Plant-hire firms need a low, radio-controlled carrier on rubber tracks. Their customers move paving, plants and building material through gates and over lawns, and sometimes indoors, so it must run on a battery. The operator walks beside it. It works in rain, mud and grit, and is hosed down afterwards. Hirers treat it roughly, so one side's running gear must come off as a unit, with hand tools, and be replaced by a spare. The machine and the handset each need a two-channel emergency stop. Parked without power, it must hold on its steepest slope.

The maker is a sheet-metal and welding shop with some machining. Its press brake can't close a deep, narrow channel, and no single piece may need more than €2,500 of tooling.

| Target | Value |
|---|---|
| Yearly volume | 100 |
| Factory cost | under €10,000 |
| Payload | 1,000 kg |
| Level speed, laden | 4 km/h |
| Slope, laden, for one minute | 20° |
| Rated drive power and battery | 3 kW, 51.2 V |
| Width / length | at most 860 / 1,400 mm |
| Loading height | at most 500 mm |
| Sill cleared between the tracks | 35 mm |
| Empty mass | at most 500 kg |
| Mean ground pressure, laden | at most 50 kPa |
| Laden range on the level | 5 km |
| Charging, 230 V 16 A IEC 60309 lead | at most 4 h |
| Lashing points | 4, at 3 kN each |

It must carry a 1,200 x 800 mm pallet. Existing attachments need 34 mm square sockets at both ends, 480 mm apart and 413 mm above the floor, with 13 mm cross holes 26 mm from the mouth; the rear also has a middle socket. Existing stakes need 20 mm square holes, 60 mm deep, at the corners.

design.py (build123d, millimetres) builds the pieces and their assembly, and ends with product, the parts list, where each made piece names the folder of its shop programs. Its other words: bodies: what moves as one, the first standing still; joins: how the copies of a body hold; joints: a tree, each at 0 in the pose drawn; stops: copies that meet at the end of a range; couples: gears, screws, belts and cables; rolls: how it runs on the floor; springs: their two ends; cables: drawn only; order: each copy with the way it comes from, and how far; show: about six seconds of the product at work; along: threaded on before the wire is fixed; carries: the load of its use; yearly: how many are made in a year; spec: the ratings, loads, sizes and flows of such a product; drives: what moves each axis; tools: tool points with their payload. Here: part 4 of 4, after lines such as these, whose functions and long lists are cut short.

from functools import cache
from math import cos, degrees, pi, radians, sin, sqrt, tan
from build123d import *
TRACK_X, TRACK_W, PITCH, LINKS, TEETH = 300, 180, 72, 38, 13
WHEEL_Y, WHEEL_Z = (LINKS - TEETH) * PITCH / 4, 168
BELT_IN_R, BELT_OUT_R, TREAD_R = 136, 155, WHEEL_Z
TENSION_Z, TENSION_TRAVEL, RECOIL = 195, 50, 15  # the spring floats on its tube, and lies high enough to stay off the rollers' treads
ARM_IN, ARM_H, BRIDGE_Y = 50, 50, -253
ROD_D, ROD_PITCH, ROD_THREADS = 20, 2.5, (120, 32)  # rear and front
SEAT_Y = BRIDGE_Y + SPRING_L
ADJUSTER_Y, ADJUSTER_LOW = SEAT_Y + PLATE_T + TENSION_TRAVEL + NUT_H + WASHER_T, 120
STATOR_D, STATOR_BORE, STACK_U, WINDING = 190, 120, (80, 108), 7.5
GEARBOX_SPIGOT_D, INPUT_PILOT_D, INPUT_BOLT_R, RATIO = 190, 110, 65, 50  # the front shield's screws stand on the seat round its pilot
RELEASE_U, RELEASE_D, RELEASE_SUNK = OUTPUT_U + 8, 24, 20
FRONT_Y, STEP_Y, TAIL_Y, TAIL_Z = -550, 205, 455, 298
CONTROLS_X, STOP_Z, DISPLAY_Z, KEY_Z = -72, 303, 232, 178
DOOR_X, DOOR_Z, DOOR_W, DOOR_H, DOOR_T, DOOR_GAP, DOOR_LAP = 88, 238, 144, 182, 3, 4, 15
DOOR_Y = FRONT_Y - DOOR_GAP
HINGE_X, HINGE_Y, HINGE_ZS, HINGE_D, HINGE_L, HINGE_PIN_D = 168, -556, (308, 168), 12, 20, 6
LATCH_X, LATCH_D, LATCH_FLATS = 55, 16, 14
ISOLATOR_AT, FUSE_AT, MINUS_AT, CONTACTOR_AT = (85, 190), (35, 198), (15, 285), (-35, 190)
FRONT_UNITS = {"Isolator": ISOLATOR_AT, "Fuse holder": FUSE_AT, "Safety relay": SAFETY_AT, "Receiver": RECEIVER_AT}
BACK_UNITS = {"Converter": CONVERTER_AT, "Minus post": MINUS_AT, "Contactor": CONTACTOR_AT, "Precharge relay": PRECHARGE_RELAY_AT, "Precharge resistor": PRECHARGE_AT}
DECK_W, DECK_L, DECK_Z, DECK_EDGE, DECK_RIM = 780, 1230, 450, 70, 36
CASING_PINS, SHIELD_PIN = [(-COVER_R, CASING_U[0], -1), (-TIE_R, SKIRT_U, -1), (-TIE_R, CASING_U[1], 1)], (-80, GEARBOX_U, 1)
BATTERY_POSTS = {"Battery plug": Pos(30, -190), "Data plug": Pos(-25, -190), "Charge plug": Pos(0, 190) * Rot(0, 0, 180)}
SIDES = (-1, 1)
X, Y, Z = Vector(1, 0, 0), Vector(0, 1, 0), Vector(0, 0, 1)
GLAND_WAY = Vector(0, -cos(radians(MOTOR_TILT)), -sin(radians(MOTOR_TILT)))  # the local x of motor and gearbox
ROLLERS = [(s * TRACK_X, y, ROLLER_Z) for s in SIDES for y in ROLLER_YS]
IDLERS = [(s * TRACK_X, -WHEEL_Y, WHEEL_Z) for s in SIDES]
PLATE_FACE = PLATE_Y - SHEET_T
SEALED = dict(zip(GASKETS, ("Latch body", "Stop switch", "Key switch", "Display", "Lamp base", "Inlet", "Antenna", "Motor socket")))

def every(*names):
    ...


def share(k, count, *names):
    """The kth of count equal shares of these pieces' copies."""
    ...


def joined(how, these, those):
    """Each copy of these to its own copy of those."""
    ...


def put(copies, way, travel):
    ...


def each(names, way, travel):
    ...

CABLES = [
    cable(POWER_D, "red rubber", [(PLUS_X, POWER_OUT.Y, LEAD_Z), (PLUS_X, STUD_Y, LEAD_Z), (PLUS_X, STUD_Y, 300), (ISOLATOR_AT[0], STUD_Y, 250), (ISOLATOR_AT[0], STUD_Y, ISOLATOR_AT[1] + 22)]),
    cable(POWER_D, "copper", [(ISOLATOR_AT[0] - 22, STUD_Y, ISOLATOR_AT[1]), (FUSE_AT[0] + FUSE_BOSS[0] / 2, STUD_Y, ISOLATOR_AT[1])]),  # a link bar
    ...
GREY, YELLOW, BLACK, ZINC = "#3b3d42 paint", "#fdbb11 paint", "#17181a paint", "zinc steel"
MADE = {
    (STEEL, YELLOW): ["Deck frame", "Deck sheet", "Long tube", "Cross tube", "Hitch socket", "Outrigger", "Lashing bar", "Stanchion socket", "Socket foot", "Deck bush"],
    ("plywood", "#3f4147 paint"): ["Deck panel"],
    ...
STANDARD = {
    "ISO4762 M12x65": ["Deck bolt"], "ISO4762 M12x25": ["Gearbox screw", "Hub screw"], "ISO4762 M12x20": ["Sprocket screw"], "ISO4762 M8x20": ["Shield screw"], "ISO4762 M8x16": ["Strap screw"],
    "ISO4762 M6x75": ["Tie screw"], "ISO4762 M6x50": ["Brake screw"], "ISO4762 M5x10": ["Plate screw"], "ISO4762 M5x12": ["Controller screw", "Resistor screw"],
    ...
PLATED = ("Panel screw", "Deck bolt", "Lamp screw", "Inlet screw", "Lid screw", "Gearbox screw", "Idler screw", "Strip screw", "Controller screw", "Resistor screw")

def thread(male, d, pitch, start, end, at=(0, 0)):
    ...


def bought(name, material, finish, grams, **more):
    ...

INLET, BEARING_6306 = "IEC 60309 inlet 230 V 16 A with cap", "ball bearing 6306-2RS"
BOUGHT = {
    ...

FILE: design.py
    "Battery plug": bought("keyed two-pole battery plug 150 A, latching", "PA6", "orange plastic", 70), "Charge plug": bought("keyed two-pole charge plug 30 A, latching", "PA6", "black plastic", 20),
    "Data plug": bought("keyed three-pole CAN plug, latching", "PA6", "grey plastic", 10), "Signal plug": bought("keyed five-pole signal plug, latching", "PA6", "grey plastic", 12),
    "Inlet": bought(INLET, "PA6", "#b9bab6 plastic", 110), "Inlet cap": bought(INLET, "PA6", "#b9bab6 plastic", 30),
    "Earth tag": bought("ring terminal M6", "copper", "brass", 0.7), "Antenna": bought("stub antenna 2.4 GHz", "ABS", "light grey plastic", 20, threads=[thread(True, 12, 1.75, 0, -14)]),
}
BOUGHT |= {f"{fitting} gasket": {"bought": BOUGHT[piece]["bought"], "material": "rubber EPDM", "finish": "black rubber"} for fitting, piece in SEALED.items()}

NAMES = ("right", "left")
OUTER, INNER = every("Right side plate", "Left side plate"), every("Inner side plate")
BODIES = {"frame": [], "door": every("Door", "Door seal", "Hinge eye", "Hinge leaf", "Latch body", "Latch gasket", "Latch nut"), "latch": every("Latch wing", "Latch cam", "Latch screw"),
          "key": every("Key", "Key ring", "Spare key"),  # ring and spare key dangle from the key
          "stop button": every("Stop button"), "isolator knob": every("Isolator knob")}
JOINTS = [
    {"name": "door", "type": "hinge", "on": "frame", "moves": "door", "at": [HINGE_X, HINGE_Y, DOOR_Z], "axis": [0, 0, 1], "range": [0, 135], "after": {"latch": 90}, "holds_by": "hand"},
    {"name": "latch", "type": "hinge", "on": "door", "moves": "latch", "at": [LATCH_X, DOOR_Y, DOOR_Z], "axis": [0, 1, 0], "range": [0, 90], "holds_by": ["Latch body-1", "Latch wing-1"]},
    {"name": "key", "type": "hinge", "on": "frame", "moves": "key", "at": [CONTROLS_X, FRONT_Y, KEY_Z], "axis": [0, 1, 0], "range": [0, 45], "holds_by": ["Key switch-1", "Key-1"]},
    {"name": "stop", "type": "slide", "on": "frame", "moves": "stop button", "at": [CONTROLS_X, FRONT_Y, STOP_Z], "axis": [0, 1, 0], "range": [0, 4], "holds_by": ["Stop switch-1", "Stop button-1"]},
    {"name": "isolator", "type": "hinge", "on": "frame", "moves": "isolator knob", "at": [ISOLATOR_AT[0], PLATE_FACE, ISOLATOR_AT[1]], "axis": [0, 1, 0], "range": [0, 90], "holds_by": ["Isolator-1", "Isolator knob-1"]},
]
COUPLES, STOPS, SPRINGS, DRIVES, NUT_RUN = [], [], [], [], 360 * TENSION_TRAVEL / ROD_PITCH
for k, (s, side) in enumerate(zip(SIDES, NAMES)):
    n, x = k + 1, s * TRACK_X
    BODIES[f"{side} sprocket"] = share(k, 2, "Gearbox carrier", "Taper cone", "Sprocket hub", "Hub screw", "Sprocket", "Sprocket screw")
    BODIES[f"{side} rotor"] = share(k, 2, "Rotor shaft", "Rotor", "Shaft key", "Front inner ring", "Rear inner ring", "Brake disc", "Encoder magnet", "Gearbox sun")
    BODIES[f"{side} release"] = share(k, 2, "Gearbox release")
    BODIES[f"{side} nut"] = share(k, 2, "Tension nut")
    BODIES[f"{side} adjuster"] = share(k, 2, "Tension rod", "Spring seat", "Preload washer", "Preload nut", "Tension lock nut") + [f"Tension washer-{2 * n}"]
    BODIES[f"{side} fork"] = share(k, 2, "Right fork arm", "Left fork arm", "Idler saddle", "Fork bridge", "Stop tube", "Idler axle", "Idler spacer", "Idler inner ring", "Idler shim", "Idler screw")
    BODIES[f"{side} idler"] = share(k, 2, "Idler", "Idler outer ring", "Idler circlip", "Idler seal")
    JOINTS += [{"name": f"{side} drive", "type": "hinge", "on": "frame", "moves": f"{side} sprocket", "at": [x, WHEEL_Y, WHEEL_Z], "axis": [1, 0, 0]},
               {"name": f"{side} rotor", "type": "hinge", "on": "frame", "moves": f"{side} rotor", "at": [s * STACK_U[0], WHEEL_Y, WHEEL_Z], "axis": [1, 0, 0]},
               {"name": f"{side} release", "type": "hinge", "on": f"{side} sprocket", "moves": f"{side} release", "at": [s * RELEASE_U, WHEEL_Y, WHEEL_Z], "axis": [s, 0, 0], "range": [0, 90],
                "holds_by": [f"Gearbox carrier-{n}", f"Gearbox release-{n}"]},
               {"name": f"{side} tension", "type": "slide", "on": "frame", "moves": f"{side} adjuster", "at": [x, ADJUSTER_Y, TENSION_Z], "axis": [0, 1, 0], "range": [0, TENSION_TRAVEL],
                "after": {f"{side} nut": NUT_RUN}, "holds_by": [f"Tension nut-{n}", f"Tension washer-{2 * n - 1}"]},
               {"name": f"{side} nut", "type": "screw", "on": f"{side} adjuster", "moves": f"{side} nut", "at": [x, ADJUSTER_Y, TENSION_Z], "axis": [0, -1, 0], "pitch": ROD_PITCH, "range": [0, NUT_RUN]},
               {"name": f"{side} recoil", "type": "slide", "on": f"{side} adjuster", "moves": f"{side} fork", "at": [x, BRIDGE_Y, TENSION_Z], "axis": [0, 1, 0], "range": [0, RECOIL]},
               {"name": f"{side} idler", "type": "hinge", "on": f"{side} fork", "moves": f"{side} idler", "at": IDLERS[k], "axis": [1, 0, 0]}]
    COUPLES += [{"follows": f"{side} rotor", "drive": f"{side} drive", "ratio": RATIO, "between": [f"Gearbox sun-{n}", f"Gearbox carrier-{n}"], "unit": True},
                {"follows": f"{side} idler", "drive": f"{side} drive", "between": [f"Idler-{n}", f"Sprocket-{n}"], "belt": f"Track-{n}"}]
    for j in range(3):
        roller = f"{side} roller {j + 1}"
        BODIES[roller] = share(3 * k + j, 6, "Roller", "Roller outer ring", "Roller circlip", "Roller seal")
        JOINTS.append({"name": roller, "type": "hinge", "on": "frame", "moves": roller, "at": ROLLERS[3 * k + j], "axis": [1, 0, 0]})
        COUPLES.append({"follows": roller, "drive": f"{side} drive", "between": [f"Roller-{3 * k + j + 1}", f"Sprocket-{n}"], "belt": f"Track-{n}"})
    # The nut lets the pack back by the whole travel to fit a track, and pushes it forward until the track is taut; the lock nut then clamps the bulkhead
    STOPS += [{"joint": f"{side} tension", "at": 0, "between": [f"Tension washer-{2 * n}", f"Adjuster bulkhead-{n}"]},
              {"joint": f"{side} tension", "at": TENSION_TRAVEL, "between": [f"Tension nut-{n}", f"Tension washer-{2 * n - 1}"]},
              {"joint": f"{side} recoil", "at": 0, "between": [f"Fork bridge-{n}", f"Preload washer-{n}"]},
              {"joint": f"{side} recoil", "at": RECOIL, "between": [f"Stop tube-{n}", f"Spring seat-{n}"]}]
    SPRINGS.append({"copy": f"Recoil spring-{n}", "from": [f"{side} fork", [x, BRIDGE_Y, TENSION_Z]], "to": [f"{side} adjuster", [x, SEAT_Y, TENSION_Z]]})
    # 5 Nm, and 17 Nm at the controller's 120 A, through 50:1 at 94%. A laden turn on dry concrete takes up to 710 Nm and a laden climb of 20 degrees 420, both for a short time.
    # 427 degrees a second on the cord's radius is 4 km/h; the rated torque holds to 3.3 km/h, and above that the controller weakens the field
    DRIVES.append({"joint": f"{side} drive", "by": [f"Stator-{n}", f"Rotor-{n}"], "rated": 235, "peak": 799, "speed": 427, "brake": True})

JOINS = [
    # MAG welds
    *joined("weld", every("Hull tail", "Front panel", "Top plate", "Bulkhead", "Battery tray", "Cross member", "Ledge bracket"), every("Hull tub")),
    *joined("weld", every("Hull tail", "Front panel"), every("Top plate")),
    *joined("weld", every("Cross flange"), 2 * every("Cross member")),
    *joined("weld", every("Deck sheet"), every("Deck frame")),
    *joined("weld", every("Long tube", "Cross tube", "Hitch socket"), every("Deck sheet")),
    *joined("weld", every("Long tube", "Hitch socket", "Outrigger", "Lashing bar", "Stanchion socket", "Socket foot"), every("Deck frame")),
    *joined("weld", every("Socket foot"), every("Stanchion socket")),
    *joined("weld", every("Outrigger"), every("Long tube")), *joined("weld", every("Lashing bar"), every("Outrigger")),
    *[[a, b, "weld"] for a in every("Cross tube") for b in every("Long tube")], ["Hitch socket-1", "Cross tube-3", "weld"],
    *joined("weld", every("Deck bush"), ["Long tube-1", "Long tube-1", "Long tube-2", "Long tube-2", *2 * every("Cross tube")[:2]]),
    *[j for name in ("Inner side plate", "End plate", "Adjuster bulkhead", "Top rail") for j in joined("weld", every(name), OUTER)],
    *[j for name in ("End plate", "Drive plate", "Frame pad", "Adjuster bulkhead") for j in joined("weld", every(name), INNER)],
    *joined("weld", every("Guide strip"), [OUTER[0], *INNER, OUTER[1]]), *joined("weld", every("End plate"), every("Drive plate")),
    *[j for name in ("Right fork arm", "Left fork arm", "Stop tube") for j in joined("weld", every(name), every("Fork bridge"))], *joined("weld", every("Spring seat"), every("Tension rod")),
    *joined("weld", every("Roller saddle"), 3 * [OUTER[0], INNER[0]] + 3 * [INNER[1], OUTER[1]]),
    *joined("weld", every("Idler saddle"), [f"{side} fork arm-{n}" for n in (1, 2) for side in ("Right", "Left")]),
    # Projection and stud welds
    *joined("weld", every("Hatch nut"), OUTER), *joined("weld", every("Strap nut"), every("Bulkhead")), *joined("weld", every("Rim nut"), every("Deck frame")), ["Earth stud-1", "Hull tail-1", "weld"],
    # TIG welds
    *joined("weld", every("Hinge post"), every("Front panel")), *joined("weld", every("Hinge leaf"), every("Door")), *joined("weld", every("Hinge eye"), every("Hinge leaf")),
    *[j for a, b in (("Roller outer ring", "Roller"), ("Roller seal", "Roller"), ("Idler outer ring", "Idler"), ("Idler seal", "Idler"),
                     ("Front inner ring", "Rotor shaft"), ("Rear inner ring", "Rotor shaft"), ("Shaft key", "Rotor shaft"), ("Frame dowel", "Frame pad"), ("Hinge pin", "Hinge post"),
                     ("Standoff", "Electrics plate"), ("Stator", "Motor casing"), ("Output seal", "Gearbox case"), ("Input seal", "Gearbox case")) for j in joined("press", every(a), every(b))],
    *joined("press", every("Motor dowel"), [f"{name}-{n}" for n in (1, 2) for name in ["Front shield"] + len(CASING_PINS) * ["Motor casing"]]),
    *joined("press", every(*BATTERY_POSTS), every("Battery")), *joined("press", every("Controller plug"), every("Controller")), ["Signal plug-1", "Charger-1", "press"],  # they push on by hand and latch
    *joined("press", every("Motor casing"), every("Drum band")),
    *joined("snap", every("Roller circlip"), every("Roller")), *joined("snap", every("Idler circlip"), every("Idler")),
    # Retaining compound, which also seals the spacers to their shafts
    *[j for a, b in (("Stator key", "Stator"), ("Rotor", "Rotor shaft"), ("Encoder magnet", "Rotor shaft"), ("Roller spacer", "Roller shaft"), ("Idler spacer", "Idler axle"))
      for j in joined("glue", every(a), every(b))],
    *joined("glue", every("Lamp lens"), every("Lamp base")),  # as sold
    # Self-adhesive
    ["Stop disc-1", "Front panel-1", "glue"], ["Door seal-1", "Door-1", "glue"], ["Lid gasket-1", "Top plate-1", "glue"], *joined("glue", every("Battery mat"), every("Battery tray")),
    ["Key ring-1", "Key-1", "linked"], ["Spare key-1", "Key ring-1", "linked"],
]


def wheel_steps(name, shaft, k, count):
    """Rings, bearings, shaft, spacers and seals go into a roller or an idler from both ends."""
    def ends(*parts):
        return [put([share(k, count, f"{name} {part}")[e] for part in parts], (2 * e - 1) * X, 60) for e in (0, 1)]
    return [{"put": share(k, count, name)}, *ends("circlip"), *ends("outer ring", "inner ring"), put(share(k, count, shaft), X, 135), *ends("spacer"), *ends("seal")]


def track_unit(k):
    out, side = SIDES[k] * X, NAMES[k]

    def step(way, travel, *names):
        return put(share(k, 2, *names), way, travel)

    def ends(name, travel):
        return [put(share(k, 2, name)[e::2], (2 * e - 1) * X, travel) for e in (0, 1)]

    def group(name, steps, way, travel):
        return [{"group": f"{side} {name}", "steps": steps}, put([f"@{side} {name}"], way, travel)]

    keys, dowels, washers = (share(k, 2, name) for name in ("Shaft key", "Motor dowel", "Tension washer"))
    walls = [share(2 * k + e, 4, "Guide strip") + share(k, 2, "Roller saddle")[e::2] for e in (0, 1)]
    rotor = [{"put": share(k, 2, "Rotor shaft")}, put(keys[1:2], GLAND_WAY, 20), step(-out, 100, "Rotor"), step(out, 60, "Front inner ring", "Front outer ring"),
             step(-out, 70, "Rear inner ring", "Rear outer ring"), put(keys[::2], GLAND_WAY, 70), step(-out, 10, "Encoder magnet")]
    casing = [{"put": share(k, 2, "Motor casing")}, *group("stator", [{"put": share(k, 2, "Stator")}, step(GLAND_WAY, 10, "Stator key")], out, 60),
              put(dowels[1:3], -out, 70), put(dowels[3:], out, 15), step(GLAND_WAY, 20, "Motor gland")]
    arms = [s for e, name in enumerate(("Right fork arm", "Left fork arm"))
            for s in group(name.lower(), [{"put": share(k, 2, name)}, put([share(k, 2, "Idler saddle")[e]], (1 - 2 * e) * X, 10)], (2 * e - 1) * X, 30)]
    # A press holds the spring at its fitted length while the preload nut goes on
    fork = [{"put": share(k, 2, "Fork bridge")}, step(Y, 30, "Stop tube"), *arms, step(Y, 270, "Recoil spring"),
            *group("rod", [{"put": share(k, 2, "Tension rod")}, step(Y, 140, "Spring seat")], Y, 320), step(-Y, 260, "Preload washer"), step(-Y, 260, "Preload nut"),
            step(Y, 80, "Tension nut"), put(washers[:1], Y, 60), *group("idler", wheel_steps("Idler", "Idler axle", k, 2), -Y, 200), step(-Y, 200, "Idler shim"), *ends("Idler screw", 40)]
    return [
        {"put": [OUTER[k]]}, step(-out, 135, "Hatch nut"), put(walls[k], -out, 130), step(-Z, 190, "Adjuster bulkhead"),
        *group("inner side", [{"put": [INNER[k]]}, put(walls[1 - k], out, 20)], -out, 40), step(Y, 30, "End plate"), step(-out, 30, "Frame pad"), step(-out, 30, "Drive plate"), step(Z, 30, "Top rail"),
        step(-out, 30, "Frame dowel"), step(Z, 20, "Wear strip"), step(Z, 30, "Strip screw"),
        step(-out, 70, "Gearbox case", "Gearbox carrier", "Gearbox release", "Gearbox sun", "Taper cone", "Taper cup", "Output seal", "Input seal"), step(-out, 100, "Gearbox screw"),
        *group("front shield", [{"put": share(k, 2, "Front shield")}, put(dowels[:1], out, 15)], -out, 20), step(-out, 50, "Shield screw"), *group("rotor", rotor, -out, 70),
        *group("casing", casing, -out, 110), step(-out, 75, "Rear shield"), step(-out, 130, "Tie screw"), step(-out, 55, "Brake plate", "Brake magnet", "Brake disc"), step(-out, 70, "Brake screw"),
        *group("cover", [{"put": share(k, 2, "Motor cover")}, step(out, 10, "Encoder"), step(out, 20, "Encoder screw")], -out, 20), step(-out, 20, "Cover screw"),
        step(out, 130, "Sprocket hub"), step(out, 140, "Hub screw"), step(out, 90, "Sprocket"), step(out, 100, "Sprocket screw"),
        *group("fork", fork, -Y, 660), *[{"put": copies, "path": [[0, 45, 0], [0, 0, -150]]} for copies in (washers[1:], share(k, 2, "Tension lock nut"))],
        *[s for j in range(3) for s in group(f"roller {j + 1}", wheel_steps("Roller", "Roller shaft", 3 * k + j, 6), -Z, 140)],
        step(-Z, 80, "Roller shim"), *ends("Roller washer", 30), *ends("Roller bolt", 45),
        {"put": share(k, 2, "Track"), "in_place": "wound"},  # it is endless, and is levered on while the idler is drawn back
        *[step(out, 40, name) for name in ("Hatch", "Hatch washer", "Hatch bolt")],
    ]


def from_inside(copies, way, travel):
    """Lowered into the hull, then moved to its place."""
    return {"put": copies, "path": [tuple(way * travel), (0, 0, 260)]}


ORDER = [
    {"put": ["Hull tub-1"]}, *each(["Hull tail", "Earth stud", "Battery tray"], Z, 250),
    *[step for k in (0, 1) for step in ({"group": f"bulkhead {k + 1}", "steps": [{"put": share(k, 2, "Bulkhead")}, put(share(k, 2, "Strap nut"), -Z, 200)]}, put([f"@bulkhead {k + 1}"], Z, 250))],
    *each(["Front panel"], -Y, 40), *each(["Cross member", "Ledge bracket"], -Z, 30),
    *[put(share(k, 2, "Cross flange"), s * X, 30) for k, s in enumerate(SIDES)], *each(["Top plate"], Z, 30), *each(["Hinge post"], -Y, 20),
    *[put(every("Grommet")[3 * k:3 * k + 3], s * Y, 12) for k, s in enumerate(SIDES)],
    from_inside(every("Braking resistor"), -X, 50), put(every("Sealing washer")[4:], -Z, 30), *each(["Resistor screw"], -Z, 30),
    put(every("Antenna", "Antenna gasket"), Y, 25), {"put": every("Antenna nut"), "path": [[0, -30, 0], [50, 0, 0], [0, 0, 100]]},
    put(every("Inlet", "Inlet gasket", "Inlet cap"), Y, 30), *each(["Inlet screw"], Y, 70), *each(["Earth tag", "Earth nut"], Z, 100),
    *each(["Charger", "Charger screw", "Controller"], Z, 260), put(every("Sealing washer")[:4], Y, 30), *each(["Controller screw"], Y, 30),
    *[put(share(k, 2, "Motor socket", "Socket gasket"), Z, 160) for k in (0, 1)], *each(["Socket screw", "Controller plug"], Z, 160), from_inside(every("Signal plug"), -Y, 15),
    *each(["Stop disc"], -Y, 30), put(every("Stop switch", "Stop gasket", "Stop button"), -Y, 70), put(every("Key switch", "Key gasket", "Key"), -Y, 70), from_inside(every("Switch nut"), Y, 50),
    put(every("Display", "Display gasket", "Display face"), -Y, 70), from_inside(every("Display nut"), Y, 50), put(["Spare key-1"], -Y, 30), {"put": ["Key ring-1"], "in_place": "threaded"},
    *[put(share(k, 2, "Lamp base", "Lamp gasket", "Lamp lens"), -Y, 30) for k in (0, 1)], *each(["Lamp screw"], -Y, 30),
    {"group": "door", "steps": [{"put": ["Door-1"]}, *each(["Hinge leaf"], -Y, 20), *each(["Hinge eye"], X, 20), *each(["Door seal"], Y, 20),
                                put(every("Latch body", "Latch gasket", "Latch wing"), -Y, 30), *each(["Latch nut"], Y, 30)]},
    put(["@door"], -Y, 60), put(["Hinge pin-1"], Z, 100), put(["Hinge pin-2"], -Z, 100), from_inside(["Latch cam-1"], Y, 45), from_inside(["Latch screw-1"], Y, 45),
    {"group": "electrics", "steps": [{"put": ["Electrics plate-1"]}, *each(["Standoff"], Y, 50), put(every("Grommet")[6:], -Y, 12), put(every("Isolator", "Isolator knob"), -Y, 50),
                                     put(every("Fuse holder", "Safety relay", "Receiver"), -Y, 50), put(every("Unit screw")[:2 * len(FRONT_UNITS)], -Y, 60), put(every(*BACK_UNITS), Y, 50),
                                     put(every("Unit screw")[2 * len(FRONT_UNITS):], Y, 60), *each(["Interlock board", "Board screw"], -Y, 60)]},
    put(["@electrics"], Z, 260), *each(["Plate washer", "Plate screw", "Battery mat", "Battery", "Battery strap", "Strap screw", *BATTERY_POSTS], Z, 260),
    *each(["Ledge"], -Y, 100), *each(["Ledge bolt"], Y, 40), {"put": every("Ledge nut"), "path": [[0, -20, 0], [0, 0, -60]]},
    {"group": "right track", "steps": track_unit(0) + [put(["Drum band-1"], X, 20)]}, put(["@right track"], -X, 200),
    {"group": "left track", "steps": track_unit(1)}, put(["@left track"], X, 200),
    *[put(share(k, 2, name), -s * X, 40) for k, s in enumerate(SIDES) for name in ("Frame washer", "Frame bolt")], *each(["Motor plug"], -Z, 260),
    *each(["Lid gasket", "Lid spacer", "Lid", "Lid screw"], Z, 20),
    {"group": "deck", "steps": [{"put": ["Deck frame-1"]}, *each(["Rim nut", "Stanchion socket", "Deck sheet", "Socket foot"], -Z, 70),
                                *each(["Long tube", "Cross tube", "Hitch socket", "Outrigger", "Lashing bar", "Deck bush"], -Z, 70),
                                *each(["Deck panel", "Panel screw"], Z, 40), *each(["Panel nut"], -Z, 60)]},
    put(["@deck"], Z, 30), *each(["Deck bolt"], Z, 90),
]

product = {
    "name": "Radio-controlled tracked carrier, 1,000 kg",
    "yearly": 100,
    "pieces": {**{name: {"folder": name.lower().replace(" ", "_"), "material": material, "finish": finish} for (material, finish), names in MADE.items() for name in names},
               **{name: {"bought": size, **({"finish": ZINC} if name in PLATED else {})} for size, names in STANDARD.items() for name in names}, **BOUGHT},
    "bodies": BODIES, "joins": JOINS, "joints": JOINTS, "stops": STOPS, "couples": COUPLES, "springs": SPRINGS, "drives": DRIVES, "cables": CABLES, "order": ORDER,
    "rolls": {"along": [0, -1, 0], "wheels": [["right drive", "Sprocket-1"], ["left drive", "Sprocket-2"]]},
    "tools": [{"on": "Deck panel-1", "at": [0, 0, DECK_Z], "payload_kg": 1000}],
    "carries": [{"on": ["Deck panel-1"], "newtons": 9810}],
    "show": [{"move": {"key": 45}, "seconds": 0.5}, {"light": True, "seconds": 0.3}, {"move": {"roll": 900}, "seconds": 2.5},
             {"move": {"right recoil": RECOIL, "left recoil": RECOIL}, "seconds": 0.5}, {"move": {"right recoil": 0, "left recoil": 0}, "seconds": 0.5},
             {"move": {"stop": 4}, "seconds": 0.3}, {"move": {"latch": 90}, "seconds": 0.4}, {"move": {"door": 100}, "seconds": 1}],
    "spec": {"size": [DECK_W, 2 * (WHEEL_Y + TREAD_R), DECK_Z], "grams": 420000, "volts": 51.2, "watts": 3000,
             "loads": [{"on": "Lashing bar-1", "newtons": 3000, "way": [0, 0, 1]}]},  # a 50 mm ratchet strap
}
